We sell welding equipment from a catalogue to small fabrication shops, and more and more of them ask for something to take over the repeat frames and brackets that they now weld by hand. I'd like us to make our own six-axis hollow-arm arc welding robot, delivered on its riser with wire feeder and torch fitted. The cabinet with six 200 V servo amplifiers, the pendant and the welding source we already buy. Plan on 800 a year, and aim for about €14,000 ex works without the cabinet.

It needs 1440 mm reach to the wrist centre and 10 kg at the tool flange. Customers put tables all round it, so I want no dead sector as it turns. The big axes should manage 180°/s and the wrist axes 350°/s, and it should come back to a seam within ±0.1 mm. It welds at 350 A, 60 % duty, in shops that reach 45 °C and are full of fume and spatter.

Some things are fixed. Existing torch mounts want a 62 mm spigot, with eight M4 threads and a 4 mm pin on a 56 mm circle. Some customers will put the arm on a track they already own, so its foot has to take four M16 on a 260 mm square. On our riser the shoulder should sit 650 to 850 mm off the floor to suit normal tables, and the riser may cover at most 700 × 700 mm. The whole thing has to stay under 280 kg, because that's what these shops can lift. And our fitters must be able to change any motor on site without splitting the arm.

# The design

### What 10 kg at full stretch asks of the joints

The reach is made of a 155 mm offset ahead of the turn axis, a 614 mm lower arm, and an elbow-to-wrist distance of √(640² + 200²) = 670.5 mm. Together that is 1439.5 mm.

My mass estimates are 17 kg for the lower arm, 25 for the elbow with its drives, 13 for the upper arm with wrist motors and feeder, 5 for wrist and torch, and 10 for the load. Stretched level, their centres lie about 0.30, 0.70, 1.08, 1.35 and 1.52 m from the shoulder. That is 58.6 kg m × 9.81 = 575 N m at the shoulder. The same sum from the elbow gives about 205 N m.

The turn drive lifts no weight and works only against inertia: about 81 kg m² at full stretch.

### Three large drives

- **Shoulder:** a cycloidal reducer rated 600 N m, 121 to 1. Its 8.3 N m motor could give 8.3 × 121 × 0.8 = 803 N m, so the reducer sets the limit.
- **Elbow:** 245 N m, 126 to 1.
- **Turn:** 412 N m, 126 to 1. Its peak of 1029 N m brings 81 kg m² to 230°/s (4 rad/s) in 0.3 s, rotor left out.

Turn and elbow use the same type of 1.7 kW motor. The reducers have main bearings of their own, so I buy no slewing ring and machine no seat for one. Both choices come from the cost aim.

Eight M10 screws on a 96 mm circle hold the lower arm to the shoulder reducer. At 40 kN each, friction carries 8 × 40 kN × 0.15 × 48 mm = 2300 N m, against a peak of 1500.

### Iron below the shoulder, aluminium beyond it

The lower arm's casting weighs about 15 kg in A356. With the same walls in iron it would weigh about 40 kg, and 25 kg more at 0.3 m adds 74 N m. The shoulder would then need 649 N m and exceed its rating. So every casting beyond the shoulder is A356. The base is grey iron. The turning head is ductile iron, because its small lug takes the blow of the stop in bending.

All eight castings are sand cast. Cores give the lower arm a closed box with 8 mm walls, and patterns suit 800 a year better than metal moulds for eight different shapes. The process asks for draft of 1 to 1.5° on most faces and 3 mm of stock on most machined ones.

### Wrist motors in the fork

The M4 threads on the 56 mm circle limit the hollow: a 50 mm bore leaves 1 mm of metal beside them. The roll reducer has a 57 mm bore, lined by a steel tube of 50 mm bore.

The wrist motors could stand behind the elbow and drive through nested tubes. Two tubes with 2 mm walls and 1 mm gaps would narrow the bore to 38 mm. The 22 mm feeder cable would still pass, but the long tubes, their bearings and extra gears cost too much. I put both motors in the upper arm's fork, with a toothed belt in each cheek. The price is two more thin leads beside the feeder's. All three twist ±150° with the roll axis, over 397 mm.

- **Roll:** a 400 W motor, a 40 to 64 tooth spur pair and a 50 to 1 strain wave unit. 1.27 × 80 × 0.65 = 66 N m, rated 65.
- **Bend:** 150 W, 81.6 to 1, rated 25 N m. The wrist itself takes about 2 N m. The other 23 N m hold 10 kg at 235 mm from the bend axis, or 135 mm ahead of the flange.
- **Twist:** 100 W, 54.4 to 1, rated 12 N m, which holds 10 kg at 122 mm off its axis.

### Play at the torch tip

The twist motor's planetary head has 3 arcmin of play. The belt, mitre gears and spur pair after it divide that by 6.04, to 0.5 arcmin. At the contact tip, 88 mm off the axis, this is 0.013 mm. Shims set the mitre gears, and an eccentric bearing sleeve sets the spur pair.

### A full circle with cables in it

A hollow turn reducer would let the harness rise through the middle, but it needs an offset motor and another gear pair. I keep the motor on the axis. The harness lies round the pedestal in a ring-shaped room up to 72 mm wide, as two loops that roll between base and head.

A fixed stop would lose about 8° at either end: half the lug and half the post, 22 mm at 160 mm radius. So the head's lug pushes a dog that slides 10.5° along a curved slot before it meets a buffer. That gives about ±182°, and the working range is ±180°.

### Welding current and fume

350 A at 60 % duty heats like 271 A. The copper is 90 mm² through the base, 75 mm² along the arm and 72 mm² to the torch, so 3.0 to 3.8 A/mm². A phenolic block keeps the live cable inlet off its bracket. Swivels at feeder and torch keep roll and twist from winding up the live cables.

A lid on a foam gasket shuts the wrist motors off from wire dust. Steel parts shrunk into aluminium have 0.095 mm of interference, so they still grip at 90 °C: on the 74 mm spigot the aluminium outgrows the steel by 0.062 mm, and the bore's tolerance takes up to 0.030. How hot they get beside gears and welding cable is to be measured.

### The riser

The shoulder is 450 mm above the arm's foot, so a 300 mm riser puts it at 750 mm. The riser is a box of laser-cut S235 plate, welded, with the top faced afterwards. Filling it with concrete would damp it, but 0.37 × 0.37 × 0.262 m is 86 kg and breaks the mass limit. In normal running the worst case is hard braking with the arm upright: the shoulder's peak of 1500 N m, a sideways push of about 1.4 kN at 0.75 m, and the arm's offset weight add up to 2.7 kN m. Square to a side, that pulls 2.6 kN on each of two anchors, 524 mm from the other pair. Across a corner, it pulls 3.6 kN on one.

### Assembly and service

The riser is anchored first. Head and base are joined on the bench, with the turn reducer's carrier screwed from below, and set on two dowels. Lower arm, elbow and upper arm follow, then harness, lids and feeder. The wrist is built and set on the bench, slid between the cheeks and held by two trunnions. Welding cable, side covers and torch come last.

The roll motor sits on an adapter whose 64 mm pilot passes the 63 mm pinion, so the gear cover stays on when it comes out. The wrist motors need side cover, feeder and room lid off first. Whatever the axis carries must be propped before any motor but the turn motor is drawn, because the brake leaves with it.

### Check against the brief

- Reach 1440 mm: met, 1439.5 before rounding.
- 10 kg, torch included: not shown yet, and possible only if the load's centre stays within 122 mm of the twist axis and about 235 mm of the bend axis. At the full 122 mm the second limit drops to 200 mm, because the twist drive's reaction, 12 / 3.78 = 3.2 N m, also falls on the bend drive. The shoulder runs at 575 of 600 N m. That counts the torch twice but leaves out cables and conduit, so the parts must be weighed and the sum redone with both. Above 600 N m, the arm must get lighter or the reducer larger. The moment rating of the turn reducer's bearings is still to be confirmed.
- No dead sector: met, ±180°.
- Speeds: met, 200°/s or more on the big axes (180 asked) and 430°/s or more on the wrist (350 asked). Bending also turns the twist motor, so with both moving at once twist can fall to about 548°/s.
- ±0.1 mm: to be tested.
- 350 A at 60 %: to be tested for heating.
- 45 °C, fume and spatter: to be tested. The roll and bend motors have only 2 % in hand, so their ratings at 45 °C must be confirmed first.
- Flange and foot patterns: met, a 62 mm spigot with eight M4 and a 4 mm pin on 56 mm, and four M16 holes on a 260 mm square.
- Shoulder height: met, 750 mm in 650 to 850. Floor: met, 590 mm square in 700.
- Under 280 kg: met on estimate, 228 kg budgeted and about 241 kg summed from the pieces. To be weighed.
- Motor change on site: met for the four larger motors. To be tested for the two wrist motors, because the feeder has to come out past the fitted wrist. If it can't, its bracket must be redesigned to let it drop.
- €14,000: not costed, so not shown; pieces, machining and assembly must be priced before release. One motor type for turn and elbow, reducers with their own bearings, belts in the fork, sand castings and the plate riser serve it.

Weak spots still open: the harness bends to a 66 mm radius in the base, and its life there must be tested before an overhaul interval is set. The roll pinion's teeth reach 18 m/s in grease, in short moves only; a running drive must prove heat and wear, or the pair must be made slower. The castings' thick places need risers or chills. Only turn, shoulder and elbow have hard stops. The controller alone limits the wrist axes, so each of them needs a stop too, or proof that an overrun spares the leads it bends or twists.

I don't accept the stops as they are: at full speed the turn stop would break, because ½ × 81 × 4² = 648 J over the buffer's 12 mm is 54 kN, and 15 mm up the dog's 16 mm square post that makes about 1200 MPa, nearly twice what C45 bears. The shoulder's pad would crush its seat: the masses above make 61 kg m² about the shoulder at full stretch, and ½ × 61 × 3.5² = 374 J over the pad's 3 mm urethane jacket is 125 kN. On a seat 30 mm wide and 10 mm deep that is about 415 MPa, twice what A356 bears. Before release the turn stop and the shoulder's pad must be sized for these energies plus what the rotors and still driving motors add, the elbow's pads checked the same way, and all three axes must pass a hit at full speed, which is still to be tested. None of this is in the model yet: it still has the turn stop and the shoulder pad that would fail, and the unchecked elbow pads.

design.py (build123d, millimetres) builds the pieces and their assembly, and ends with product, the parts list, where each made piece names the folder of its shop programs. Its other words: bodies: what moves as one, the first standing still; joins: how the copies of a body hold; joints: a tree, each at 0 in the pose drawn; stops: copies that meet at the end of a range; couples: gears, screws, belts and cables; followers: pushed along until they touch; cables: drawn only; order: each copy with the way it comes from, and how far; show: about six seconds of the product at work; stands: false if it is held, hung or bolted down; mounted: what a wall, door or bench holds; pushed: stays until it is moved on; slings: cloth or cord fast to two bodies; yearly: how many are made in a year; spec: the ratings, loads, sizes and flows of such a product; turn: leaves its place by turning; drives: what moves each axis; tools: tool points with their payload; harnesses: wires and cables with their ends, holds and runs, cut to length. Part 1 of 6:

FILE: design.py
"""Six-axis hollow-arm arc welding robot, 1440 mm reach, on its riser, with wire feeder and torch.

Each link is drawn in its own frame: x forward, y to the robot's left, z up, the origin on its joint.
"""
import functools
import math
from collections import namedtuple

from build123d import *


# ---------------------------------------------------------------- axes and pose
RISER_H = 300
SHOULDER = (155, 450)  # ahead of the turn axis, above the base's underside
LOWER_ARM_L = 614
ROLL_Z = 200  # roll axis above the elbow
UPPER_ARM_L = 640
FLANGE_X = 100
BASE_HEADING = -90  # the connector box looks to +y
POSE = {"turn": 78, "shoulder": 21, "elbow": -24.5, "roll": -33, "bend": 58, "twist": 0}
TRAVEL = {"turn": (-180, 180), "shoulder": (-100, 160), "elbow": (-160, 86),
          "roll": (-150, 150), "bend": (-90, 135), "twist": (-210, 210)}

# ---------------------------------------------------------------- shop sizes
DRAFT = 1.5
STOCK = 3  # on cast faces that are machined
LEAD = 0.5  # lead-in chamfer of seats and spigots
PLAY = 0.04  # comes off a spigot
PUSH = 0.005  # comes off a seat that must have no shake
TIGHT = 0.09  # interference of a pressed plastic bushing
PIN_TIGHT = 0.02  # of a diamond pin's foot, p6
SHRUNK = 0.095  # of a steel spigot that is shrunk into aluminium: it grips to 90 degrees C
BACK_FACE = 6  # width of the disc cutters that face a seat from behind, through its bore
BACKLASH = 0.08  # comes off the teeth of a gear that has a reducer after it
PITCH = {3: 0.5, 4: 0.7, 5: 0.8, 6: 1, 8: 1.25, 10: 1.5, 12: 1.75, 16: 2}
CLEAR = {3: 3.4, 4: 4.5, 5: 5.5, 6: 6.6, 8: 9, 10: 11, 12: 13.5, 16: 18}
CAP_HEAD = {3: (5.5, 2.5), 4: (7, 3), 5: (8.5, 4), 6: (10, 5), 8: (13, 6), 10: (16, 8), 12: (18, 10), 16: (24, 14)}  # ISO 4762: head, key
WASHER = {6: (12, 1.6), 8: (16, 1.6), 10: (20, 2)}  # ISO 7089: outside, thickness
SPRING_WASHER = (18, 2)  # DIN 6796 for M8
DOWEL = (5, 16)  # of covers and housings; the second of each pair is a diamond pin
BUTTON_HEAD, SUNK_HEAD = 7.6, 9  # M4 of ISO 7380 and ISO 10642

# A machined feature lies on a side ("+Z", "-Y", ...) at a level along that axis. Its spots are the
# other two coordinates. An outline is a row of circles (u, v, r) with a band laid round them
# anticlockwise; a negative r is a hollow curve.
Flat = namedtuple("Flat", "name side level outline height")  # all within the outline comes off, down to the level
Bore = namedtuple("Bore", "name side level spots d depth fit", defaults=[False])  # fit: H7, with a lead-in
Drill = namedtuple("Drill", "name side level spots d depth")
Tap = namedtuple("Tap", "name side level spots d depth fine", defaults=[0])  # fine: the pitch, if it isn't the coarse one
Sink = namedtuple("Sink", "name side level spots d depth mouth")  # drilled, and countersunk at 90 degrees
Mouth = namedtuple("Mouth", "name side level spots d depth")  # the cone that leads an O-ring into a bore
Port = namedtuple("Port", "side level at depth d", defaults=[5])  # a grease way, shut by a flush DIN 906 plug
PLUG_D, PLUG_L, FINE = 10, 8, 1


def polar(r, angle, centre=(0, 0)):
    return centre[0] + r * math.cos(math.radians(angle)), centre[1] + r * math.sin(math.radians(angle))


def ring(d, count, centre=(0, 0), start=None):
    start = 180 / count if start is None else start
    return [polar(d / 2, start + 360 * k / count, centre) for k in range(count)]


def corners(u0, u1, v0, v1):
    return [(u0, v0), (u1, v0), (u1, v1), (u0, v1)]


def oblong(u0, u1, v0, v1, r):
    return [(u, v, r) for u, v in corners(u0 + r, u1 - r, v0 + r, v1 - r)]


def square(size, r):
    return oblong(-size / 2, size / 2, -size / 2, size / 2, r)


def disc(d, centre=(0, 0)):
    return [(*centre, d / 2)]


def sector(r0, r1, half, corner, beyond=0):
    """A piece of a ring, half degrees to either side of -x, and beyond mm more."""
    def at(r, s):
        return *polar(r + 0.01, 180 + s * (half + math.degrees((beyond - corner) / r))), corner

    return [at(r1 - corner, -1), (0, 0, r1), at(r1 - corner, 1), at(r0 + corner, 1), (0, 0, -r0), at(r0 + corner, -1)]


def inset(outline, by):
    return [(u, v, r - by) for u, v, r in outline]


def shifted(spots, by):
    return [(s[0] + by[0], s[1] + by[1], *s[2:]) for s in spots]


def band(outline):
    """Start, middle and end of the arc on which the band lies on each circle."""
    normals = []
    for (u0, v0, r0), (u1, v1, r1) in zip(outline, outline[1:] + outline[:1]):
        normals.append(math.degrees(math.atan2(v1 - v0, u1 - u0) - math.acos((r0 - r1) / math.hypot(u1 - u0, v1 - v0))))
    arcs = []
    for k, (u, v, r) in enumerate(outline):
        sweep = (normals[k] - normals[k - 1]) % 360 - 360 * (r < 0)
        arcs.append([polar(r, normals[k - 1] + f * sweep, (u, v)) for f in (0, 0.5, 1)])
    return arcs


def on_band(outline, places):
    """Points on an outline: (circle, share of the straight after it), or (circle, None) for the middle of its arc."""
    arcs = band(outline)
    return [arcs[k][1] if f is None else tuple(p + f * (q - p) for p, q in zip(arcs[k][2], arcs[(k + 1) % len(arcs)][0])) for k, f in places]


def zero_mark(side, level, at):
    """A drilled dot. The two of a joint stand in line at its zero, and so tell the motor's turn"""
    return Drill("zero mark", side, level, [at], 3, 1.5)


CENTRE = [(0, 0)]

# ---------------------------------------------------------------- bought drives
# Cycloidal reducers: z = 0 is the seat of the case's flange, the carrier's face is at "face".
Cycloid = namedtuple("Cycloid", "od flange pilot depth case_circle case_screw carrier face carrier_circle carrier_screw seal gap ratio")
RV42 = Cycloid(159, 20, 136, 24, 148, 6, 118, 41.5, 84, 10, 56, 44, 126)  # gap: from the seat back to the motor's face
RV60 = Cycloid(183, 20, 153, 28, 168, 8, 132, 41.5, 96, 10, 56, 50, 121)
RV25 = Cycloid(133, 18, 113, 23, 123, 5, 94, 39, 66, 8, 44, 95, 126)
CASE_SCREWS, CARRIER_SCREWS = 16, 8
CARRIER_DOWEL = (8, 16)  # a diamond pin: the carrier's pilot centres the arm
# Servo motors: z = 0 is the flange's face, the shaft points to +z.
Servo = namedtuple("Servo", "square pilot circle screw shaft shaft_l key stator brake encoder")
MOTOR_1700 = Servo(130, 110, 145, 8, 22, 40, 6, 70, 30, 48)
MOTOR_2600 = MOTOR_1700._replace(stator=100)
MOTOR_400 = Servo(60, 50, 70, 5, 14, 29, 5, 70, 32, 22)
MOTOR_150 = Servo(40, 30, 46, 4, 8, 12.8, 0, 62, 30, 20)
MOTOR_100 = MOTOR_150._replace(stator=48)
GEAR_HEAD_L, GEAR_HEAD_RATIO = 42, 9  # its planetary head, size 40, has the flange and shaft of the 150 W motor
MOTOR_SEALS = {MOTOR_1700.square: 115, MOTOR_400.square: 52}
CORD, GLAND, GLAND_W = 2, 1.55, 2.6  # O-rings are squeezed 22 % and fill 78 % of their grooves
RING_LEAD, RING_LEAD_ANGLE = 1.8, 18  # lead-in of a bore that squeezes one, ISO 3601-2
PILOT_SEAL_Z = -6
WAVE_RATIO = 50

# ---------------------------------------------------------------- riser
FLOOR_SIZE, FLOOR_T, ANCHOR_SQUARE = 590, 15, 524
BOX_SIZE, WALL_T = 390, 10
TOP_SIZE, TOP_T, TOP_HOLE, TOP_STOCK = 404, 23, 150, 2  # the stock is faced off after welding
WALL_H = RISER_H - TOP_T - FLOOR_T
RISER_WINDOW = oblong(-101, 101, 25, 83, 10)
ANCHORS = corners(*(-ANCHOR_SQUARE / 2, ANCHOR_SQUARE / 2) * 2)

# ---------------------------------------------------------------- base
FOOT_SIZE, FOOT_T, BOLT_SQUARE = 300, 22, 260
BASE_BOLTS = corners(*(-BOLT_SQUARE / 2, BOLT_SQUARE / 2) * 2)
BOLT_SEAT = FOOT_T - 2
BASE_DOWEL, BASE_DOWELS = (12, 24), [(136, 98), (-136, -98)]
DRUM_D, DRUM_H, NECK_D, BASE_H, DRUM_BORE = 296, 150, 288, 174, 274
BASE_FLOOR, BASE_RELIEF = 16, 2
TURN_SEAT = 166
BASE_DRAINS = ring(200, 3, start=0)
PEDESTAL_D, PEDESTAL_BORE, PEDESTAL_T = 130, 110, 20
PEDESTAL_FOOT_D, PEDESTAL_FLARE_Z, PEDESTAL_FILLET = 152, 66, 12  # it flares into the floor
PEDESTAL_Z = TURN_SEAT - RV42.face
DRAIN_AT, DRAIN_TOP, DRAIN_OUT = (-50, 0), 111, 9  # spent grease runs down a rib of the pedestal and out of the foot
PANEL_X, PANEL_T, BOX_FRONT, BOX_WALL = -205, 4, -152, 7
PANEL = oblong(-146, 146, 25, 148, 8)
PANEL_SCREWS = [(y, z) for y in (-132, 0, 132) for z in (31, 142)]
POWER_SOCKET, SIGNAL_SOCKET, WELD_INLET, GAS_INLET, BATTERY = (-36, 86), (36, 86), (-81, 114), (0, 54), (-120, 86)
TERMINAL_NECK = square(21, 3)  # keeps a welding terminal from turning
SOCKET_W, SOCKET_H, SOCKET_SCREWS = 34, 59, corners(-16, 16, -41.5, 41.5)  # heavy-duty size 10B: cut-out 35 x 60, M4 on 32 x 83
EARTH_STUD, FRAME_EARTH = (0, 108), (-125, 48)
BOARD_AT, BOARD_W, BOARD_H, BOARD_T, BOARD_GAP = (98, 86), 76, 84, 1.6, 8
BOARD_HOLES = corners(-33, 33, -37, 37)
BATTERY_SCREWS = [(0, -36), (0, 36)]
# Stop of the turn axis: the head's lug pushes a dog along a curved slot in the connector box, up to a buffer 2.5 degrees past either end
STOP_LUG, STOP_LUG_W = (152, 168), 28  # from and to radius
STOP_FACE, STOP_FLOOR, DOG_TOP = 154, 145, 176
DOG_POST, DOG_PLAY, BUFFER_L = 16, 0.1, 12
DOG_HALF, DOG_TRAVEL = 12, 10.5  # degrees
STOP_SLOT = (STOP_LUG[0], 180)  # from and to radius
STOP_PLATE, STOP_PLATE_T = [(-195, 80, 5), (-195, -80, 5), (-155, -80, 5), (0, 0, -STOP_LUG[1] - 1), (-155, 80, 5)], 6
STOP_BLOCK, STOP_BLOCK_Z = oblong(PANEL_X + 4, -98, -96, 96, 5), 140  # cast on the base; the dog's slot is milled in it
STOP_PLATE_SCREWS = [(-190, y) for y in (-63, -21, 21, 63)]

# ---------------------------------------------------------------- tie brackets for the harness
TIE_T, TIE_W, TIE_RISE, TIE_FOOT, TIE_STEP, TIE_TIP = 2, 18, 14, -50, -16, 12  # x = 0 under the tie
TIE_HOLES = [(-42, 0), (-29, 0)]
Tie = namedtuple("Tie", "side level at heading")  # heading: from the foot to the tongue
# Two loose bundles roll round the pedestal, nose to nose, each as a U between a cleat on the base's floor and one under the head.
LOOP_R, LOOP_L, LOOP_ANGLES = 110, 610, (150, -150)  # the motors' and signals' bundle, the welding current's
Cleat = namedtuple("Cleat", "bore t outline screws")
LOOP_CLEAT = Cleat(24, 30, oblong(-21, 21, -10, 10, 3), [(-16.5, 0), (16.5, 0)])
LOOP_CLEAT_SCREWS = [polar(LOOP_R + u, angle) for angle in LOOP_ANGLES for u, _ in LOOP_CLEAT.screws]
GLIDE_R, GLIDE_HALF, GLIDE_T = (90, 130), 140, 3  # they lie on a plastic ring above and below; half: degrees to either side
GLIDE_SCREWS, GLIDE_DRAINS = [polar(LOOP_R, a) for a in (-105, -35, 35, 105)], ring(208, 3, start=0)
GLIDE_TAPE, GLIDE_TAPE_Z = (0.5, 150), 23  # lines the drum: thick and wide, lower edge


def tie_holes(tie):
    return [polar(x, tie.heading, tie.at) for x, _ in TIE_HOLES]


BASE_CUTS = [
    Flat("underside", "-Z", 0, square(FOOT_SIZE + 130, 45), STOCK + 1),
    Bore("seats of the carrier screws", "-Z", PEDESTAL_Z - PEDESTAL_T - STOCK, ring(RV42.carrier_circle, CARRIER_SCREWS), 18, STOCK),
    Drill("bolt holes", "-Z", 0, BASE_BOLTS, CLEAR[16], FOOT_T + 1),
    Bore("dowels", "-Z", 0, BASE_DOWELS, BASE_DOWEL[0], BASE_DOWEL[1] / 2 + 2, True),
    Tap("cleats and glide ring", "-Z", BASE_RELIEF, LOOP_CLEAT_SCREWS + GLIDE_SCREWS, 4, BASE_FLOOR - BASE_RELIEF + 1.5),
    Flat("rim", "+Z", BASE_H, disc(NECK_D + 70), STOCK + 1),
    Flat("pedestal", "+Z", PEDESTAL_Z + 4, disc(PEDESTAL_D + 12), STOCK + 1),
    Bore("carrier pilot", "+Z", PEDESTAL_Z + 4, CENTRE, RV42.carrier, 4, True),
    Bore("bolt seats", "+Z", FOOT_T, BASE_BOLTS, 32, FOOT_T - BOLT_SEAT),
    Drill("carrier screws", "+Z", PEDESTAL_Z, ring(RV42.carrier_circle, CARRIER_SCREWS), CLEAR[10], PEDESTAL_T + 1),
    Drill("grease drain", "+Z", PEDESTAL_Z, CENTRE, 9, PEDESTAL_Z - DRAIN_TOP + 3),
    Flat("stop face", "+Z", STOP_FACE, oblong(-216, -NECK_D / 2 - 2, -108, 108, 11), STOCK + 1),
    Flat("stop slot", "+Z", STOP_FLOOR, sector(*STOP_SLOT, DOG_HALF + DOG_TRAVEL, 4.5, BUFFER_L), STOP_FACE - STOP_FLOOR + STOCK + 1),
    Tap("stop plate", "+Z", STOP_FACE, STOP_PLATE_SCREWS, 6, 12),
    Tap("panel screws", "-X", PANEL_X, PANEL_SCREWS, 5, 11),
    Tap("frame earth", "-X", BOX_FRONT - BOX_WALL, [FRAME_EARTH], 6, BOX_WALL + 2),  # masked from paint
    zero_mark("+X", NECK_D / 2, (0, 156)),
]
BASE_PORTS = [Port("-X", -PEDESTAL_D / 2, (0, DRAIN_TOP), PEDESTAL_D / 2 - 2), Port("+Z", PEDESTAL_Z, DRAIN_AT, PEDESTAL_Z - DRAIN_OUT, 9),  # these two stay shut
              Port("-X", -FOOT_SIZE / 2 - 0.2, (0, DRAIN_OUT), FOOT_SIZE / 2 + DRAIN_AT[0] + 1, 8)]

# ---------------------------------------------------------------- turning head
SKIRT_D, SKIRT_Z, SKIRT_TOP = 340, 178, 196
RING_D, SHOULDER_D, SHOULDER_SEAT = 176, 184, -76
TURN_MOTOR_Z, SHOULDER_MOTOR_Y = TURN_SEAT + RV42.gap, SHOULDER_SEAT + RV60.gap
HEAD_WALL, COLUMN_WALL = 7, 9
COLUMN = [(186, -44, 160, -75, 86, 40), (215, -44, 174, -75, 86, 38), (258, -44, 189, -75, 82, 34), (330, -10, 213, -75, 58, 28),
          (374, 20, 227, -75, 44, 24), (415, 36, 239, -75, 36, 19), (450, 40, 241, -75, 30, 15)]  # z, x0, x1, y0, y1, corner
BEHIND_COLUMN = [(-200, 280, 12), (-17, 280, 12), (-66, 420, 131), (-66, 480, 131), (-200, 480, 12)]
# The column is a closed box: its rear wall stands at the turn motor's well, its roof under the shoulder motor
WELL_SIZE, WELL_CORNER, ROOF_Z, ROOF_Y = MOTOR_1700.square + 7, 26, 372, SHOULDER_MOTOR_Y - 1
OVER_ROOF = [(0, ROOF_Z + 10, 10), (SHOULDER[0] - 69, ROOF_Z - 16, -16), (*SHOULDER, SHOULDER_D / 2 + 8), (SHOULDER[0] + 69, ROOF_Z - 16, -16),
             (280, ROOF_Z + 10, 10), (280, 560, 10), (0, 560, 10)]
COLUMN_CORE_HOLE, COLUMN_DRAIN_D = disc(44, (0, 290)), 30  # in the rear wall and in the floor
TRAY_Z, TRAY_TOP, TRAY_SIDE, LID_T = 190, 270, -155, 4
TRAY = [(-191, 30, 30), (-193, 0, 30), (-191, -40, 30), (-142, -122, 30), (28, -138, 14), (28, 60, 14), (-30, 95, 30), (-140, 88, 30)]
TRAY_FOOT = [(u + 20 * (u < -150) + 8 * (-150 < u < -100), v, r) for u, v, r in TRAY]
LID = [*TRAY[:3], (-146, -115, 30), (-84, -139, 6), (-84, 116, 6), TRAY[-1]]
LID_SCREWS = [(-212, 30), (-212, -40), (-152, -136), (-88, 112), (-150, 106)]
CABLE_SLOT = sector(90, 144, 27, 14)
DUCT = [(-159, 266, 10), (-137, 226, 30), (40, 208, 12), (76, 278, 10), (46, 306, 10), (26, 299, 14), (-58, 336, -60)]
DUCT_Y, DUCT_BACK, COVER_WALL = -212, TRAY_SIDE + 9, 4
DUCT_WINDOW = oblong(-108, 14, 210, 258, 16)
DUCT_SCREWS = [(-159, 265), (-121, 206), (32, 207), (-62, 267)]
TIE_MOUNT, TIE_MOUNT_T = (-6, 260), 2
SLEEVE_BORE, SLEEVE_RISE, SLEEVE_SLOT = 46, 29, 24  # a slot from the bore to the rim lets a cover go over the laid harness
SLEEVE_RIB = (36, 4.5)  # bore and width of the rib in that mouth, on which the grommet's groove sits
SPOUT, SPOUT_Y, SPOUT_ANGLE = (68, 299), TRAY_SIDE - SLEEVE_RISE, 48
GUIDE_AT, LID_TERMINAL = (-117, -40), (-117, 72)
TRAY_TIE = Tie("+Z", TRAY_Z + HEAD_WALL, (-126, 68), 20)
COLUMN_DRAIN, _, TRAY_DRAIN = GLIDE_DRAINS
HEAD_CUTS = [
    Flat("reducer seat", "-Z", TURN_SEAT, disc(RING_D + 30), STOCK + 5),  # and the gate
    Bore("turn reducer pilot", "-Z", TURN_SEAT, CENTRE, RV42.pilot, RV42.depth + 1, True),
    Bore("turn motor pilot", "-Z", TURN_SEAT + RV42.depth + 1, CENTRE, MOTOR_1700.pilot, RV42.gap - RV42.depth + STOCK, True),
    Tap("turn case screws", "-Z", TURN_SEAT, ring(RV42.case_circle, CASE_SCREWS), 6, 12),
    Tap("cleats and glide ring", "-Z", SKIRT_Z, LOOP_CLEAT_SCREWS + GLIDE_SCREWS, 4, 11.2),
    Flat("turn motor seat", "+Z", TURN_MOTOR_Z, square(MOTOR_1700.square + 5, 37.5), BACK_FACE),
    Tap("turn motor screws", "+Z", TURN_MOTOR_Z, ring(MOTOR_1700.circle, 4), 8, 15),
    Tap("lid screws", "+Z", TRAY_TOP, LID_SCREWS, 5, 11),
    Tap("tray bracket", "+Z", TRAY_TIE.level, tie_holes(TRAY_TIE), 5, 9),
    Flat("shoulder reducer seat", "-Y", SHOULDER_SEAT, disc(SHOULDER_D + 30, SHOULDER), STOCK + 1),
    Bore("shoulder reducer pilot", "-Y", SHOULDER_SEAT, [SHOULDER], RV60.pilot, RV60.depth + 1, True),
    Bore("shoulder motor pilot", "-Y", SHOULDER_SEAT + RV60.depth + 1, [SHOULDER], MOTOR_1700.pilot, RV60.gap - RV60.depth + STOCK, True),
    Tap("shoulder case screws", "-Y", SHOULDER_SEAT, ring(RV60.case_circle, CASE_SCREWS, SHOULDER), 8, 13),
    Flat("duct face", "-Y", TRAY_SIDE, oblong(-250, 130, 170, 330, 35), STOCK + 1),
    Tap("duct screws", "-Y", TRAY_SIDE, DUCT_SCREWS, 6, 11),
    Flat("shoulder motor seat", "+Y", SHOULDER_MOTOR_Y, disc(SHOULDER_D + 3, SHOULDER), STOCK + 1),
    Tap("shoulder motor screws", "+Y", SHOULDER_MOTOR_Y, ring(MOTOR_1700.circle, 4, SHOULDER), 8, 15),
    zero_mark("+X", STOP_LUG[1], (0, SKIRT_Z - 10)),
    zero_mark("+X", SHOULDER[0] + 100, (-65, SHOULDER[1])),
]
HEAD_PORTS = [Port("+Y", COLUMN[0][4], (30, TURN_MOTOR_Z - 10), 44), Port("+Z", SHOULDER[1] + SHOULDER_D / 2 + 0.7, (SHOULDER[0], SHOULDER_MOTOR_Y - 12), 40)]

# ---------------------------------------------------------------- lower arm
ARM_IN, ARM_OUT, ARM_PARTING, ARM_WALL = -82, -160, -108, 8
ARM_ROWS = [(z, x0, x1, y0, ARM_IN, 15) for z, x0, x1, y0 in (
    (0, -85, 85, -136), (60, -98, 67, -146), (122, -102, 44, -157), (160, -102, 31, ARM_OUT), (200, -102, 21, ARM_OUT),
    (260, -100, 15, ARM_OUT), (360, -97, 14, ARM_OUT), (430, -92, 16, ARM_OUT), (475, -87, 26, ARM_OUT),
    (540, -73, 47, -141), (585, -64, 60, -126), (614, -63, 63, -120))]
ELBOW = (0, LOWER_ARM_L)
ELBOW_SEAT, ELBOW_HUB_D = -55, 134
HUB_IN, SHOULDER_HUB_IN, SHOULDER_HUB_OUT, ELBOW_HUB_OUT = -80, -106.5, -140, -124
SHOULDER_FACE, ELBOW_FACE = SHOULDER_SEAT - RV60.face, ELBOW_SEAT - RV25.face
# Beside the shoulder reducer the box's flanks sweep down into the hub
FLANK_ENDS, FLANK_SWEEP, HUB_FILLET = [(0, 100, 66), (-110, 0, 28)], 26, 4  # from x, to x, z of the sweep's foot
SHOULDER_GRIP, ELBOW_GRIP = 12, 16  # metal under the carrier screws' heads
LOWER_WINDOW = [(-2, 66, 28), (-22, 124, 30), (43, 196, -60), (-41, 208, 23), (-38, 128, 28)]
UPPER_WINDOW = [(-41, 428, 25), (43, 470, -60), (-16, 545, 29), (-40, 486, 26)]
# Each window is the mouth of a trough, so that the arm's box stays closed
TROUGH_FLOOR = -115
TROUGH_SIDE = [(-200, 10, 10), (SHOULDER_HUB_OUT - 6, 10, 10), (SHOULDER_HUB_OUT + 24, 98, -20), (TROUGH_FLOOR - 20, 156, 20),
               (TROUGH_FLOOR - 20, 520, 20), (ELBOW_HUB_OUT + 22, 552, -20), (ELBOW_HUB_OUT - 8, 600, 10), (-200, 600, 10)]
TROUGH_HOLE, TROUGH_ENDS = oblong(-16, 16, -151, -118, 14), [(215, 242), (392, 420)]
PLATE_Y, PLATE_T, PLATE_X = -161, 6, -41
CLAMP_PLATE, PLATE_SCREWS = oblong(-42, 42, -38, 38, 8), corners(-35, 35, -14, 29)
PLATES = [(PLATE_X, 198), (PLATE_X, 440)]
SADDLE_V, SADDLE_SCREWS, WELD_CABLE_D = 14, [(-20, 0), (20, 0)], 19
PLATE_TIE = Tie("-Z", 0, (0, -20), -90)
CORE_HOLES, CORE_HOLE_D = [(PLATE_X, 226), (PLATE_X, 410)], 40
TROUGH_DRAINS, DRAIN_HOLE_D = [(PLATE_X, 209), (PLATE_X, 427)], 16
ACCESSORY_HOLES = [(PLATE_X + s * x, z) for s in (-1, 1) for x, z in ((32, 226), (16, 275), (30, 275), (16, 293), (30, 293))]
KIDNEY_R, KIDNEYS, HUB_STEP_D, HUB_STEP = 71, (10, 190), 121, SHOULDER_HUB_OUT - 2
# Pads that stop the shoulder and, either way, the elbow. Their steel cores stand in close seats, which take the shear
Pad = namedtuple("Pad", "d length screw grip spigot sunk thread")
LONG_PAD, SHORT_PAD, PAD_Y, ELBOW_STOP_R = Pad(40, 46, 12, 25, 30, 10, 23), Pad(28, 24, 10, 13, 22, 12, 17), -81, 86
STOP_PADS = [(LONG_PAD, polar(135, 109)), *[(SHORT_PAD, polar(ELBOW_STOP_R, angle, ELBOW)) for angle in (-131, -85)]]
CARRIER_DOWELS = [(SHOULDER_FACE, (RV60.carrier_circle / 2, 0)), (ELBOW_FACE, (RV25.carrier_circle / 2, LOWER_ARM_L))]
LOWER_ARM_CUTS = [
    Bore("shoulder carrier pilot", "+Y", SHOULDER_FACE + 4, CENTRE, RV60.carrier, 4, True),
    Bore("elbow carrier pilot", "+Y", ELBOW_FACE + 4, [ELBOW], RV25.carrier, 4, True),
    Drill("shoulder screws", "+Y", SHOULDER_FACE, ring(RV60.carrier_circle, CARRIER_SCREWS), CLEAR[10], 30),
    Drill("elbow screws", "+Y", ELBOW_FACE, ring(RV25.carrier_circle, CARRIER_SCREWS, ELBOW), CLEAR[8], 35),
    *[Bore("carrier dowel", "+Y", face, [at], CARRIER_DOWEL[0], CARRIER_DOWEL[1] / 2 + 1, True) for face, at in CARRIER_DOWELS],
    *[cut for pad, at in STOP_PADS for cut in (Flat("pad face", "+Y", PAD_Y, disc(pad.d + 12, at), STOCK), Bore("pad seat", "+Y", PAD_Y, [at], pad.spigot, pad.sunk + 0.5, True),
                                               Tap("pad screw", "+Y", PAD_Y - pad.sunk - 0.5, [at], pad.screw, pad.thread))],
    Bore("shoulder screw heads", "-Y", SHOULDER_HUB_OUT - 7, ring(RV60.carrier_circle, CARRIER_SCREWS), 21, SHOULDER_FACE - SHOULDER_GRIP - SHOULDER_HUB_OUT + 7),
    Bore("elbow screw heads", "-Y", ELBOW_HUB_OUT - 6, ring(RV25.carrier_circle, CARRIER_SCREWS, ELBOW), 18, ELBOW_FACE - ELBOW_GRIP - ELBOW_HUB_OUT + 6),
    *[Flat("plate seat", "-Y", PLATE_Y, shifted(inset(CLAMP_PLATE, -6), at), STOCK) for at in PLATES],
    Flat("gate", "-Y", ARM_PARTING + 2, oblong(-45, 45, -114, -90.5, 11), 40),
    Tap("plate screws", "-Y", PLATE_Y, [screw for at in PLATES for screw in shifted(PLATE_SCREWS, at)], 5, 14),
    Tap("hub accessory holes", "-Y", SHOULDER_HUB_OUT + 7, [polar(KIDNEY_R, middle + a) for middle in KIDNEYS for a in (-18, 24)], 6, 10),
    Tap("accessory holes", "+Y", ARM_IN, ACCESSORY_HOLES, 6, ARM_WALL + 2),
]
LOWER_ARM_PORTS = [Port("-Y", HUB_STEP, CENTRE[0], SHOULDER_FACE - HUB_STEP + 1), Port("-Y", ELBOW_HUB_OUT, ELBOW, ELBOW_FACE - ELBOW_HUB_OUT + 1)]
LOWER_ARM_MARKS = [zero_mark("+X", SHOULDER_D / 2 + 0.5, (SHOULDER_HUB_IN - 5, 0)), zero_mark("+Z", LOWER_ARM_L + ELBOW_HUB_D / 2, (0, HUB_IN - 20))]

# ---------------------------------------------------------------- elbow housing and roll drive
ROLL = (0, ROLL_Z)
ELBOW_SIDE = [(-44, 49, 24), (-42, -49, 26), (57, -41, 36), (244, 125, 12), (244, 170, 12), (122, 170, 12), (96, 87, -14)]
ELBOW_HALF, ELBOW_MOTOR_Y = 42, ELBOW_SEAT + RV25.gap
ELBOW_ROOM = [(94, 2, 24), (200, 96, 13), (162, 100, 13), (132, 88, -14), (94, 38, 22)]
HATCH, HATCH_D, HATCH_T = (116, 36), 72, 2
HATCH_SCREWS = ring(58, 4)
ELBOW_BOSS_D = 145  # leaves 7 of metal outside the case screws' threads
ELBOW_STOP_LUG = [(*polar(ELBOW_STOP_R, angle), 11) for angle in (20, 35, 50)]  # meets either short pad end on, 3 degrees past the range
BARREL_D, BARREL_REAR, BARREL_FRONT = 152, 105, 262
ROLL_SEAT, ROLL_OUT, ROLL_IN = 240, 267, 184  # reducer's flange seat, output face, input face
ROLL_OD, ROLL_PILOT, ROLL_CIRCLE, ROLL_FLANGE, ROLL_BORE = 138, 116, 128, 8, 57
ROLL_OUT_D, ROLL_OUT_CIRCLE, ROLL_IN_D, ROLL_IN_CIRCLE = 100, 76, 76, 67
ROLL_MODULE, ROLL_TEETH, ROLL_PINION_TEETH, ROLL_FACE, ROLL_GEAR_X = 1.5, 64, 40, 14, 108
PINION = (0, ROLL_Z - ROLL_MODULE * (ROLL_TEETH + ROLL_PINION_TEETH) / 2)
PINION_FLOOR = 131
GEAR_CASE = [(*ROLL, BARREL_D / 2 - 3.5), (*PINION, 44)]
GEAR_COVER_T = 12
GEAR_COVER_SCREWS = [polar(66, a, ROLL) for a in (50, 130, 205, 335)] + [(-47, 146), (47, 146)]
GEAR_COVER_DOWELS = [polar(66, a, ROLL) for a in (20, 160)]
TUBE_D, TUBE_COLLAR, CABLE_BORE, CABLE_WAY, TUBE_REAR, TUBE_FRONT = 55, 59, 50, 54, 88, 284  # the reducer's output traps the collar
ROLL_OUT_SEAL = 62
ROLL_SEAL = (TUBE_D, 68, 8)
GEAR_BEARING, GEAR_BEARING_X, SPIGOT_D = (60, 78, 10), 110, 74  # 6812, under the roll gear's teeth, on a spigot in the cover
SIDE_BOX, SIDE_BOX_Y, SIDE_BOX_FLOOR, DOME_Y = oblong(109, 251, 120, 277, 48), -128, -80, -186
SIDE_BOX_SCREWS = [(115.5, 226), (158, 270.5), (202, 270.5), (244.5, 226), (244.5, 170), (202, 126.5)]
BOX_WINDOW, BOX_WINDOW_D = (-103, 198), 38
SNOUT, SNOUT_Y, SNOUT_ANGLE, SNOUT_D = (108, 121), SIDE_BOX_Y - SLEEVE_RISE, 52, 56
BRACKET_Z, BRACKET_T, BRACKET_Y, BRACKET_FRONT, BRACKET_REAR, BRACKET_TOP = 70, 4, (-24, 60), 40, -190, 172
BRACKET_SCREWS = [(-46, -14), (-46, 14), (-46, 33), (25, 35)]
BRACKET_LIP = (-176, -76, 52)  # from, to, lower edge
BRACKET_POST = (-152, -120, 196)  # from, to, upper edge: the wrist's leads are tied here, so that they twist over the roll axis's whole length
WIRE_Z = 186  # where the wire conduit arrives
INSULATOR = (22, 48, 148, 204)  # thick, wide, from z, to z
INSULATOR_SCREWS = [(-15, 158), (15, 158)]
JUNCTION_SCREWS = [(-162, 15), (-94, 15)]
VALVE_AT, VALVE_SCREWS = (0, 254), [(-20, 0), (20, 0)]
ELBOW_CUTS = [
    Flat("elbow reducer seat", "-Y", ELBOW_SEAT, disc(ELBOW_BOSS_D + 3), STOCK + 1),
    Bore("elbow reducer pilot", "-Y", ELBOW_SEAT, CENTRE, RV25.pilot, RV25.depth + 1, True),
    Tap("elbow case screws", "-Y", ELBOW_SEAT, ring(RV25.case_circle, CASE_SCREWS), 5, 14),
    Flat("cover face", "-Y", SIDE_BOX_Y, inset(SIDE_BOX, -45), STOCK + 1),
    Tap("cover screws", "-Y", SIDE_BOX_Y, SIDE_BOX_SCREWS, 5, 11),
    Flat("motor and hatch seat", "+Y", ELBOW_MOTOR_Y, [(-42, 46, 40), (-42, -46, 40), (40, -46, 40), (*HATCH, 42), (40, 44, 40)], STOCK + 1),
    Bore("elbow motor pilot", "+Y", ELBOW_MOTOR_Y, CENTRE, MOTOR_1700.pilot, 7, True),
    Tap("elbow motor screws", "+Y", ELBOW_MOTOR_Y, ring(MOTOR_1700.circle, 4), 8, 16),
    Tap("hatch screws", "+Y", ELBOW_MOTOR_Y, shifted(HATCH_SCREWS, HATCH), 4, 10),
    Flat("barrel front", "+X", BARREL_FRONT, disc(BARREL_D + 30, ROLL), STOCK + 1),
    Bore("room for the roll reducer's flange", "+X", BARREL_FRONT, [ROLL], ROLL_OD + 2, BARREL_FRONT - ROLL_SEAT),
    Bore("roll reducer pilot", "+X", ROLL_SEAT, [ROLL], ROLL_PILOT, 24, True),
    Tap("roll case screws", "+X", ROLL_SEAT, ring(ROLL_CIRCLE, 8, ROLL), 4, 10),
    Flat("gear cover face", "-X", BARREL_REAR, [(*ROLL, BARREL_D / 2 + 2), (*PINION, 46)], STOCK + 3),
    Tap("gear cover screws", "-X", BARREL_REAR, GEAR_COVER_SCREWS, 5, 10),
    Bore("gear cover dowels", "-X", BARREL_REAR, GEAR_COVER_DOWELS, DOWEL[0], 9, True),
    Bore("room for the pinion's screw", "-X", PINION_FLOOR - STOCK, [PINION], 30, 2 * STOCK),
    Flat("bracket seat", "+Z", BRACKET_Z, oblong(-75, 44, -62, 55, 11), STOCK + 1),
    Tap("bracket screws", "+Z", BRACKET_Z, BRACKET_SCREWS, 6, 12),
]
ELBOW_PORTS = [Port("-X", -68, (12, 0), 18), Port("+Y", BARREL_D / 2, (180, ROLL_Z), 9)]
ELBOW_MARKS = [zero_mark("+Z", BRACKET_Z, (0, ELBOW_SEAT + 4)), zero_mark("+Z", ROLL_Z + BARREL_D / 2, (BARREL_FRONT - 4, 0))]

# ---------------------------------------------------------------- upper arm and its belts
WRIST = (UPPER_ARM_L, 0)
ROOT_D, ROOT_REAR, ROOT_SEAT, ROOT_FRONT = 148, 264, 288, 290
CHEEK = [(282, 66, 16), (282, 2, 16), (305, 15, 30), (376, -59, -70), (534, -118, -100), (*WRIST, 53), (600, 152, -100), (401, -34, 120)]
RIM_Y, RIM_W, BELT_FLOOR, PAD_FACE, GASKET_T, SIDE_COVER_T = 87, 9, 66, 68, 1, 4
RIGHT_CHEEK_IN, LEFT_CHEEK_IN = -59, 63  # as cast, 3 or more off all that the wrist swings or slides past them
FORK_GAP = [(490, 10, 38), (490, -10, 38), (540, RIGHT_CHEEK_IN + 20, 20), (720, RIGHT_CHEEK_IN + 20, 20), (720, LEFT_CHEEK_IN - 20, 20), (540, LEFT_CHEEK_IN - 20, 20)]
TUNNEL_ROOF = 25
TUNNEL = oblong(-46, 46, -120, TUNNEL_ROOF, 5)
ARCH = [(384, -84, 92), (384, -200, 92), (600, -200, 92), (600, -84, 92)]
SIDE_SCREWS = (on_band(inset(CHEEK, RIM_W / 2), [(0, None), (1, None), (3, 0), (4, None), (6, 0), (6, 0.5), (7, None)])
               + [polar(CHEEK[5][2] - RIM_W / 2, a, WRIST) for a in (-100, -25, 50)])
BELT_PITCH, BELT_W, MOTOR_PULLEY, WRIST_PULLEY = 5, 9, 20, 32  # HTD 5M
BEND_BELT, TWIST_BELT = 148, 120  # teeth
BELT_WAY_RIM, BELT_WAY_R = 7.5, 8  # along the bend belt's lower run the rim is milled back to this width
BELT_WAY = [(*at, BELT_WAY_R) for at in on_band(inset(CHEEK, BELT_WAY_RIM + BELT_WAY_R), [(3, 0.15), (3, 1.15)])]
PULLEY_Y, PULLEY_L, HUB_L = 73, 13.2, 8
SHAFT_D, SHAFT_FLAT = 8, 3.3  # the flat's distance from the axis
FLATS_PLAY = 0.08  # comes off a shaft's width over two flats; anaerobic retaining compound fills it, so that the hub has no shake
WRIST_MOTOR_Z = 53


def pitch_r(teeth):
    return teeth * BELT_PITCH / (2 * math.pi)


def belt_span(teeth):
    """Distance between the axes of the two pulleys for a belt of so many teeth."""
    free = BELT_PITCH * (teeth - (MOTOR_PULLEY + WRIST_PULLEY) / 2) / 4
    return free + math.sqrt(free ** 2 - (pitch_r(WRIST_PULLEY) - pitch_r(MOTOR_PULLEY)) ** 2 / 2)


BEND_MOTOR, TWIST_MOTOR = [(UPPER_ARM_L - math.sqrt(belt_span(n) ** 2 - WRIST_MOTOR_Z ** 2), WRIST_MOTOR_Z) for n in (BEND_BELT, TWIST_BELT)]
MOTOR_ROOM = oblong(ROOT_FRONT, 440, 30, 76, 4)
# A lid in the tunnel's roof shuts the motors' room against wire dust and fume. It seats on four bosses and squeezes a foam sheet,
# which hugs the two leads.
ROOM_MOUTH, ROOM_SCREWS, ROOM_BOSS_D = oblong(ROOT_FRONT, 390, -27, 27, 6), corners(302, 378, -33.5, 33.5), 9
ROOM_LID_Z, ROOM_LID_T, ROOM_LID_FRONT, ROOM_LID_HALF, FOAM_T = TUNNEL_ROOF - 2, 1.5, 400, 41, 3
LEAD_HOLES, LEAD_HOLE_D = [(309, 22), (315, 11)], 8  # the twist motor's, the bend motor's
ACCESS_HOLE, ACCESS_D = (0, 39), 16  # for the top root screw
MOTOR_WINDOW, ENCODER_WINDOW = oblong(-32, 23, -22, 22, 4), oblong(-24, 24, -22, 22, 6)  # the twist motor reaches right through the far wall
MOTOR_PLATE = [(-42, -2, 7), (-16, -16, 6), (35, -14, 8), (16, 15, 5), (-16, 16, 5)]
MOTOR_PLATE_T, MOTOR_PLATE_SLOTS = 3, [(-40, -2), (33, -12)]
WRIST_MOTOR_SCREWS = ring(MOTOR_150.circle, 2, start=135)
BEND_TRUNNION_D, BEND_TRUNNION_FLANGE, BEND_TRUNNION_CIRCLE = 60, 80, 71
SUPPORT_BEARING, SUPPORT_Y = (50, 65, 7), 64
SUPPORT_END, SUPPORT_JOURNAL = SUPPORT_Y + SUPPORT_BEARING[2], SUPPORT_BEARING[0] + 0.01  # k5
SMALL_BEARING = (8, 22, 7)  # 608-2RS
JOURNAL_D, SMALL_SEAT = SMALL_BEARING[0] + 0.005, SMALL_BEARING[1] - 0.008  # k5, K7
ROOT_SCREWS = [polar(ROLL_OUT_CIRCLE / 2, a) for a in (25, 90, 155, 205, 270, 335)]  # their washers pass the tunnel's corners
FEEDER_BRACKET_SCREWS, FEEDER_SCREWS, FEEDER_Z = [(-18, -58), (18, -58)], corners(345, 425, -26, 26), -84
UPPER_ARM_CUTS = [
    Flat("root face", "-X", ROOT_REAR, disc(ROOT_D + 60), STOCK + 1),
    Bore("roll output pilot", "-X", ROOT_REAR, CENTRE, ROLL_OUT_D, ROLL_OUT - ROOT_REAR, True),
    Bore("guide tube seat", "-X", ROLL_OUT, CENTRE, TUBE_COLLAR, TUBE_FRONT - ROLL_OUT, True),
    Bore("cable way", "-X", TUBE_FRONT, CENTRE, CABLE_WAY, ROOT_FRONT - TUBE_FRONT + 1, True),
    Drill("root screws", "-X", ROLL_OUT, ROOT_SCREWS, CLEAR[6], ROOT_FRONT - ROLL_OUT + 1),
    Flat("seat of the root screws", "+X", ROOT_SEAT, disc(ROLL_OUT_CIRCLE + 15), BACK_FACE),
    Tap("feeder bracket", "-X", ROOT_REAR, FEEDER_BRACKET_SCREWS, 6, ROOT_FRONT - ROOT_REAR + 2),
    Tap("room lid", "-Z", ROOM_LID_Z, ROOM_SCREWS, 4, 10),
    *[cut for side, s, motor in (("-Y", -1, BEND_MOTOR), ("+Y", 1, TWIST_MOTOR)) for cut in (
        Flat("rim", side, s * RIM_Y, oblong(220, 740, -100, 130, 35), STOCK + 1),
        *[Flat("motor plate boss", side, s * PAD_FACE, disc(16, at), STOCK) for at in shifted(MOTOR_PLATE_SLOTS, motor)],
        Tap("motor plate screws", side, s * PAD_FACE, shifted(MOTOR_PLATE_SLOTS, motor), 4, 10),
        Tap("cover screws", side, s * RIM_Y, SIDE_SCREWS, 4, 9))],
    Flat("belt way", "-Y", -PAD_FACE, BELT_WAY, RIM_Y - PAD_FACE + 1),
    Flat("trunnion seat", "-Y", -PAD_FACE, disc(BEND_TRUNNION_FLANGE + 5, WRIST), STOCK),
    Bore("trunnion bore", "-Y", -PAD_FACE, [WRIST], BEND_TRUNNION_D, PAD_FACE + RIGHT_CHEEK_IN + 1, True),
    Tap("trunnion screws", "-Y", -PAD_FACE, ring(BEND_TRUNNION_CIRCLE, 6, WRIST), 4, 13),
    Flat("bearing boss", "+Y", SUPPORT_END, disc(BEND_TRUNNION_FLANGE + 5, WRIST), STOCK),
    Bore("support bearing seat", "+Y", SUPPORT_END, [WRIST], SUPPORT_BEARING[1], SUPPORT_END - LEFT_CHEEK_IN + 1, True),  # right through: the ring floats
]
UPPER_ARM_MARKS = [zero_mark("+Z", 84.4, (CHEEK[0][0], 0)), zero_mark("+Z", 53.7, (UPPER_ARM_L, RIGHT_CHEEK_IN - 4))]

# ---------------------------------------------------------------- wrist
TWIST_MODULE, TWIST_TEETH, TWIST_PINION_TEETH, TWIST_FACE, TWIST_GEAR_X = 1, 68, 18, 9, 52
MITRE_MODULE, MITRE_TEETH, MITRE_BACK = 1.25, 20, 17  # back: from the cones' apex to the hub's face
TWIST_Y = TWIST_MODULE * (TWIST_TEETH + TWIST_PINION_TEETH) / 2
TWIST_SHAFT_ANGLE = 130  # both its gears are in mesh
# The twist drive is set free of play at assembly: the mitre gears by shims, the spur pair by turning the eccentric sleeve of its pinion.
TWIST_BACKLASH, SHIM_T, ECCENTRIC = 0.005, 0.5, 0.2
EAR_IN, DRUM_Y, EAR_Y, WRIST_DRUM_D, EAR_D = 25.5, -55, 60, 102, 60
WRIST_HEAD = [(-39, -39, 15), (0, -16, 40), (39, -39, 15), (TWIST_Y, 0, 17.5), (39, 39, 15), (0, 16, 40), (-39, 39, 15)]
WRIST_BACK, WRIST_FRONT, HOUSING_FRONT = 40, 65, 85.5
WRIST_SCREWS, WRIST_DOWELS = corners(-43, 43, -43, 43), [(-46, 22), (22, -46)]
BEND_SEAT, BEND_OUT, BEND_OD, BEND_CIRCLE, BEND_FLANGE = -34, -54, 90, 82, 8
BEND_OUT_D, BEND_OUT_CIRCLE, BEND_PILOT = 62, 46, 30
SLEEVE_D, SLEEVE_L, SLEEVE_FLAT = 29, 34, 12
TRUNNION_SCREWS = [polar(20, a) for a in (65, 150, 210, 295)]
FLANGE_BEARING, FLANGE_BEARING_X, FLANGE_SEAL = (70, 86, 8), 76, (75, 83, 4)
FLANGE_BEARING_END, NIP_GAP = FLANGE_BEARING_X + FLANGE_BEARING[2], 0.3  # the retaining ring presses on the bearing and stands off its housing
RETAINER_D, RETAINER_T, RETAINER_CIRCLE = 104, 9, 95
TOOL_SPIGOT, TOOL_CIRCLE, TOOL_SPIGOT_L = 62, 56, 4  # tool flange: bore 50, spigot 62, 8 x M4 and a 4 H7 pin hole on 56
TOOL_PIN, TOOL_PIN_AT = (4, 10), [(0, TOOL_CIRCLE / 2)]
GEAR_LIP_D, GEAR_LIP_X, GEAR_SEAL_CORD = 52, 47, 1.5  # keeps the grease out of the cable way
GEAR_FLOOR = TWIST_GEAR_X - 0.5
SLEEVE_LOCK = Tap("sleeve set screws", "+Z", 33, [(MITRE_BACK + SLEEVE_L / 2, TWIST_Y + y) for y in (-4.5, 4.5)], 5, 21)  # they rock the sleeve's flat and lock it
WRIST_CUTS = [
    Flat("front face", "+X", WRIST_FRONT, square(210, 35), STOCK + 1),
    Bore("gear room", "+X", WRIST_FRONT, CENTRE, 73, WRIST_FRONT - GEAR_FLOOR),
    Bore("seal seat", "+X", GEAR_FLOOR, CENTRE, GEAR_LIP_D + 2.5, 1.8),
    Bore("room for the gear's lip", "+X", GEAR_FLOOR, CENTRE, GEAR_LIP_D + 0.6, GEAR_FLOOR - GEAR_LIP_X + 0.5),
    Bore("cable way", "+X", GEAR_FLOOR, CENTRE, CABLE_BORE, 12.5),
    Bore("sleeve seat", "+X", WRIST_FRONT, [(TWIST_Y, ECCENTRIC)], SLEEVE_D, WRIST_FRONT - MITRE_BACK, True),
    Bore("mitre gear room", "+X", MITRE_BACK, [(TWIST_Y, 0)], SLEEVE_D - 1.4, 12),
    Tap("housing screws", "+X", WRIST_FRONT, WRIST_SCREWS, 5, 10),
    Bore("housing dowels", "+X", WRIST_FRONT, WRIST_DOWELS, DOWEL[0], 9, True),
    Bore("bend reducer seat", "-Y", DRUM_Y, CENTRE, BEND_OD, BEND_SEAT - DRUM_Y, True),
    Tap("bend reducer screws", "-Y", BEND_SEAT, ring(BEND_CIRCLE, 8), 3, 10),
    Flat("trunnion seat", "+Y", EAR_Y, oblong(-45, 80, -45, 45, 15), STOCK + 1),
    Bore("trunnion pilot", "+Y", EAR_Y, CENTRE, SLEEVE_D, 31, True),
    Tap("trunnion screws", "+Y", EAR_Y, TRUNNION_SCREWS, 3, 8),
]
WRIST_PORTS = [Port("-X", 0.4 - EAR_D / 2, (TWIST_Y, 0), 17), Port("-Y", -54, (TWIST_GEAR_X + TWIST_FACE / 2, 0), 19)]  # in at the mitre gears, out at the spur pair
GREASE_WAY = Drill("grease way past the sleeve", "+X", GEAR_FLOOR, [(30.5, -13.5)], 4.5, GEAR_FLOOR - 2)  # joins the two gear rooms
WRIST_MARK = zero_mark("+Z", WRIST_DRUM_D / 2 - 0.5, (0, DRUM_Y + 5))

# ---------------------------------------------------------------- torch, x from the tool flange
MOUNT_D, MOUNT_T, MOUNT_BORE, MOUNT_BACK = 88, 10, 44, -3
TORCH_ARM = (32, -49, -27, 162)  # wide, from z, to z, front end
TORCH_ARM_SCREWS, TORCH_ARM_PINS = [(-9.5, -38), (9.5, -38)], [(0, -32), (0, -44)]  # at each end
ARM_LOBE = oblong(-TORCH_ARM[0] / 2, TORCH_ARM[0] / 2, *TORCH_ARM[1:3], 5)[:2]

TORCH_MOUNT, TORCH_CLAMP, TORCH_CLAMP_T, TORCH_D = disc(MOUNT_D) + ARM_LOBE, disc(68) + ARM_LOBE, 8, 46
TORCH_SCREWS = ring(56, 3, start=90)
SCREW_BUSH, DISC_T = (6, 9, 2), 3  # shank, collar and its thickness; with the disc they keep the torch off its clamp
BUSH_HOLE, BUSH_BORE = 6.4, 4.3  # ISO 273, fine: the torch is centred by its seat alone
NECK_TUBE, NECK_WALL, NECK_X, NECK_STRAIGHT, NECK_R, NECK_ANGLE, NECK_END = 14, 3, 256, 42, 80, 37, 52
NECK_THREAD, JACKET_D = 10, 17
# The union nut draws the neck's cone into the torch's brass core: the cone carries the current, its O-ring seals the gas, its pin keys the neck.
CONE_NOSE, CONE, CONE_COLLAR, CONE_TAIL, CONE_END = 218, [(16, 230), (22, 250)], 27, 18, 272
CONE_SEAL, CONE_GROOVE, NECK_KEY, NECK_KEY_X, NUT_THREAD = 10.5, (222, 225), (3, 6), 246, (30, 1.5, 235)
HOLDER_D, HOLDER_L, BUSH_D, BUSH_L, NOZZLE_D, NOZZLE_L = 16, 48, 20, 18, 23, 62


# ================================================================ modelling helpers
def way(side):
    return Vector(*[(1 if side[0] == "+" else -1) * (side[1] == a) for a in "XYZ"])


def spot(axis, level, at=(0, 0)):
    u, v = at[:2]
    return Vector({"X": (level, u, v), "Y": (u, level, v), "Z": (u, v, level)}[axis[-1]])


def seat(side, level, at=(0, 0), heading=0):
    """A place on a side of a piece: z points out of that side, x along the heading."""
    return Plane(spot(side, level, at), x_dir=spot(side, 0, polar(1, heading)), z_dir=way(side)).location


def rim(axis, level, outline):
    if len(outline) == 1:
        return Wire.make_circle(outline[0][2], Plane(seat("+" + axis[-1], level, outline[0], 17)))
    arcs = [[spot(axis, level, p) for p in arc] for arc in band(outline)]
    return Wire([e for a, b in zip(arcs, arcs[1:] + arcs[:1]) for e in (Edge.make_three_point_arc(*a), Edge.make_line(a[2], b[0]))])


def slab(axis, outline, start, end, draft=0, edge=0):
    """The outline extruded along an axis from start to end, narrowing by the draft, its far edge rounded."""
    if draft:
        far = inset(outline, abs(end - start) * math.tan(math.radians(draft)))
        solid = Solid.make_loft([rim(axis, start, outline), rim(axis, end, far)], ruled=True)
    else:
        solid = Solid.extrude(Face(rim(axis, start, outline)), spot(axis, end - start))
    if edge:
        top = solid.faces().sort_by(Axis((0, 0, 0), spot(axis, end - start)))[-1]
        solid = solid.fillet(edge, top.edges())
    return solid


def rod(start, direction, d, length):
    return Solid.make_cylinder(d / 2, length, Plane(start, z_dir=direction))


def flow(rows, wall=0, parting=None, span=None, count=18):
    """A smooth body along z through rows (z, x0, x1, y0, y1, corner), or the room a wall inside it. Its flanks lean in from the parting."""
    rates = [[(q - p) / (b[0] - a[0]) for p, q in zip(a, b)] for a, b in zip(rows, rows[1:])]
    slopes = [rates[0], *([2 * p * q / (p + q) if p * q > 0 else 0 for p, q in zip(a, b)] for a, b in zip(rates, rates[1:])), rates[-1]]
    low, high = span or (rows[0][0], rows[-1][0])
    sections = []
    for i in range(count):
        z = low + (high - low) * i / (count - 1)
        k = max(j for j in range(len(rows) - 1) if rows[j][0] <= z)
        h = rows[k + 1][0] - rows[k][0]
        t = (z - rows[k][0]) / h
        _, x0, x1, y0, y1, r = [(1 + 2 * t) * (1 - t) ** 2 * a + t * (1 - t) ** 2 * h * p + t * t * (3 - 2 * t) * b + t * t * (t - 1) * h * q
                                for a, b, p, q in zip(rows[k], rows[k + 1], slopes[k], slopes[k + 1])]
        outline = oblong(x0, x1, y0, y1, r)
        if parting is not None:
            a, b, c, d = [(u + s * abs(v - parting) * math.tan(math.radians(2 * DRAFT)), v, r) for (u, v, _), s in zip(outline, (1, -1, -1, 1))]
            outline = [a, b, (x1 - r, parting, r), c, d, (x0 + r, parting, r)]
        sections.append(rim("Z", z, inset(outline, wall)))
    return Solid.make_loft(sections)


def spun(profile):
    """A solid of revolution about z through points (d, z)."""
    points = [p for p, q in zip(profile, profile[1:] + profile[:1]) if p != q]
    return Solid.revolve(Face(Wire.make_polygon([(d / 2, 0, z) for d, z in points])), 360, Axis.Z)


def tap_drill(cut):
    """Diameter and depth of the hole under a thread."""
    pitch = cut.fine or PITCH[cut.d]
    return round(cut.d - pitch + 0.01, 1), cut.depth + 2 * pitch


def port_cuts(ports):
    return [cut for side, level, at, depth, d in ports for cut in (
        Drill("grease way", side, level, [at], d, depth), Tap("grease port", side, level, [at], PLUG_D, PLUG_L + 3, FINE))]


def chips(cut):
    """The solids that one machined feature takes away."""
    if isinstance(cut, Flat):
        return [slab(cut.side, cut.outline, cut.level, cut.level + sum(way(cut.side)) * cut.height)]
    wall = [(cut.d, 0.2), (cut.d, -cut.depth)]
    if isinstance(cut, Tap):
        core, depth = tap_drill(cut)
        wall += [(core, -cut.depth), (core, -depth)]
    if isinstance(cut, Sink):
        wall[:1] = [(cut.mouth + 0.4, 0.2), (cut.d, (cut.d - cut.mouth) / 2)]
    if isinstance(cut, Mouth):
        wall[0] = (cut.d + 2 * (cut.depth + 0.2) * math.tan(math.radians(RING_LEAD_ANGLE)), 0.2)
    if isinstance(cut, Bore) and cut.fit:
        wall[:1] = [(cut.d + 2 * LEAD + 0.4, 0.2), (cut.d, -LEAD)]
    tool = spun([(0, 0.2), *wall, (0, wall[-1][1])])
    return [tool.moved(seat(cut.side, cut.level, at, 7)) for at in cut.spots]


def machine(cuts):
    """Takes machined features off the part that is being built."""
    for side in sorted({cut.side for cut in cuts}):
        add([chip for cut in cuts if cut.side == side for chip in chips(cut)], mode=Mode.SUBTRACT, clean=False)


def stepped(start, steps, inside=False, chamfer=LEAD):
    """Points (d, z) along steps (d, to z) of a turned face, each outer corner chamfered."""
    s, points, z = -1 if inside else 1, [], start
    for k, (d, end) in enumerate(steps):
        before = min(chamfer, s * (d - steps[k - 1][0]) / 2) if k else chamfer
        after = min(chamfer, s * (d - steps[k + 1][0]) / 2) if k + 1 < len(steps) else chamfer
        points += [(d - 2 * s * before, z), (d, z + before)] if before > 0 else [(d, z)]
        points += [(d, end - after), (d - 2 * s * after, end)] if after > 0 else [(d, end)]
        z = end
    return points


Round = namedtuple("Round", "outside inside")  # both as points (d, z), z rising


def turned(shape):
    inside = shape.inside or [(0, shape.outside[0][1]), (0, shape.outside[-1][1])]
    return spun(shape.outside + inside[::-1])


def tooth_gaps(module, teeth, start, end, backlash=BACKLASH):
    """What the hob takes off a blank: 20 degree involute teeth, one of them on +x."""
    pitch, alpha = module * teeth / 2, math.radians(20)
    base, root, tip = pitch * math.cos(alpha), pitch - 1.25 * module, pitch + 1.1 * module

    def flank(r, k, s):
        a = math.acos(min(base / r, 1))
        half = (math.pi * module / 2 - backlash) / (2 * pitch) + math.tan(alpha) - alpha - math.tan(a) + a
        return Vector(*polar(r, 360 * k / teeth + s * math.degrees(half)), start)

    edges, foot = [], max(base, root)
    for k in range(teeth):
        edges += [Edge.make_three_point_arc(*[flank(r, k, s) for r in (foot, pitch, tip)]) for s in (-1, 1)]
        edges += [Edge.make_line(flank(root, k, s), flank(foot, k, s)) for s in (-1, 1) if foot > root]
        edges += [Edge.make_line(flank(tip, k, -1), flank(tip, k, 1)), Edge.make_line(flank(root, k, 1), flank(root, k + 1, -1))]
    return Solid.extrude(Face(rim("Z", start, disc(2 * tip + 4)), [Wire(edges)]), (0, 0, end - start))


Blank = namedtuple("Blank", "t outline windows")  # a flat, laser-cut piece


def holes(d, spots):
    return [disc(d, at) for at in spots]
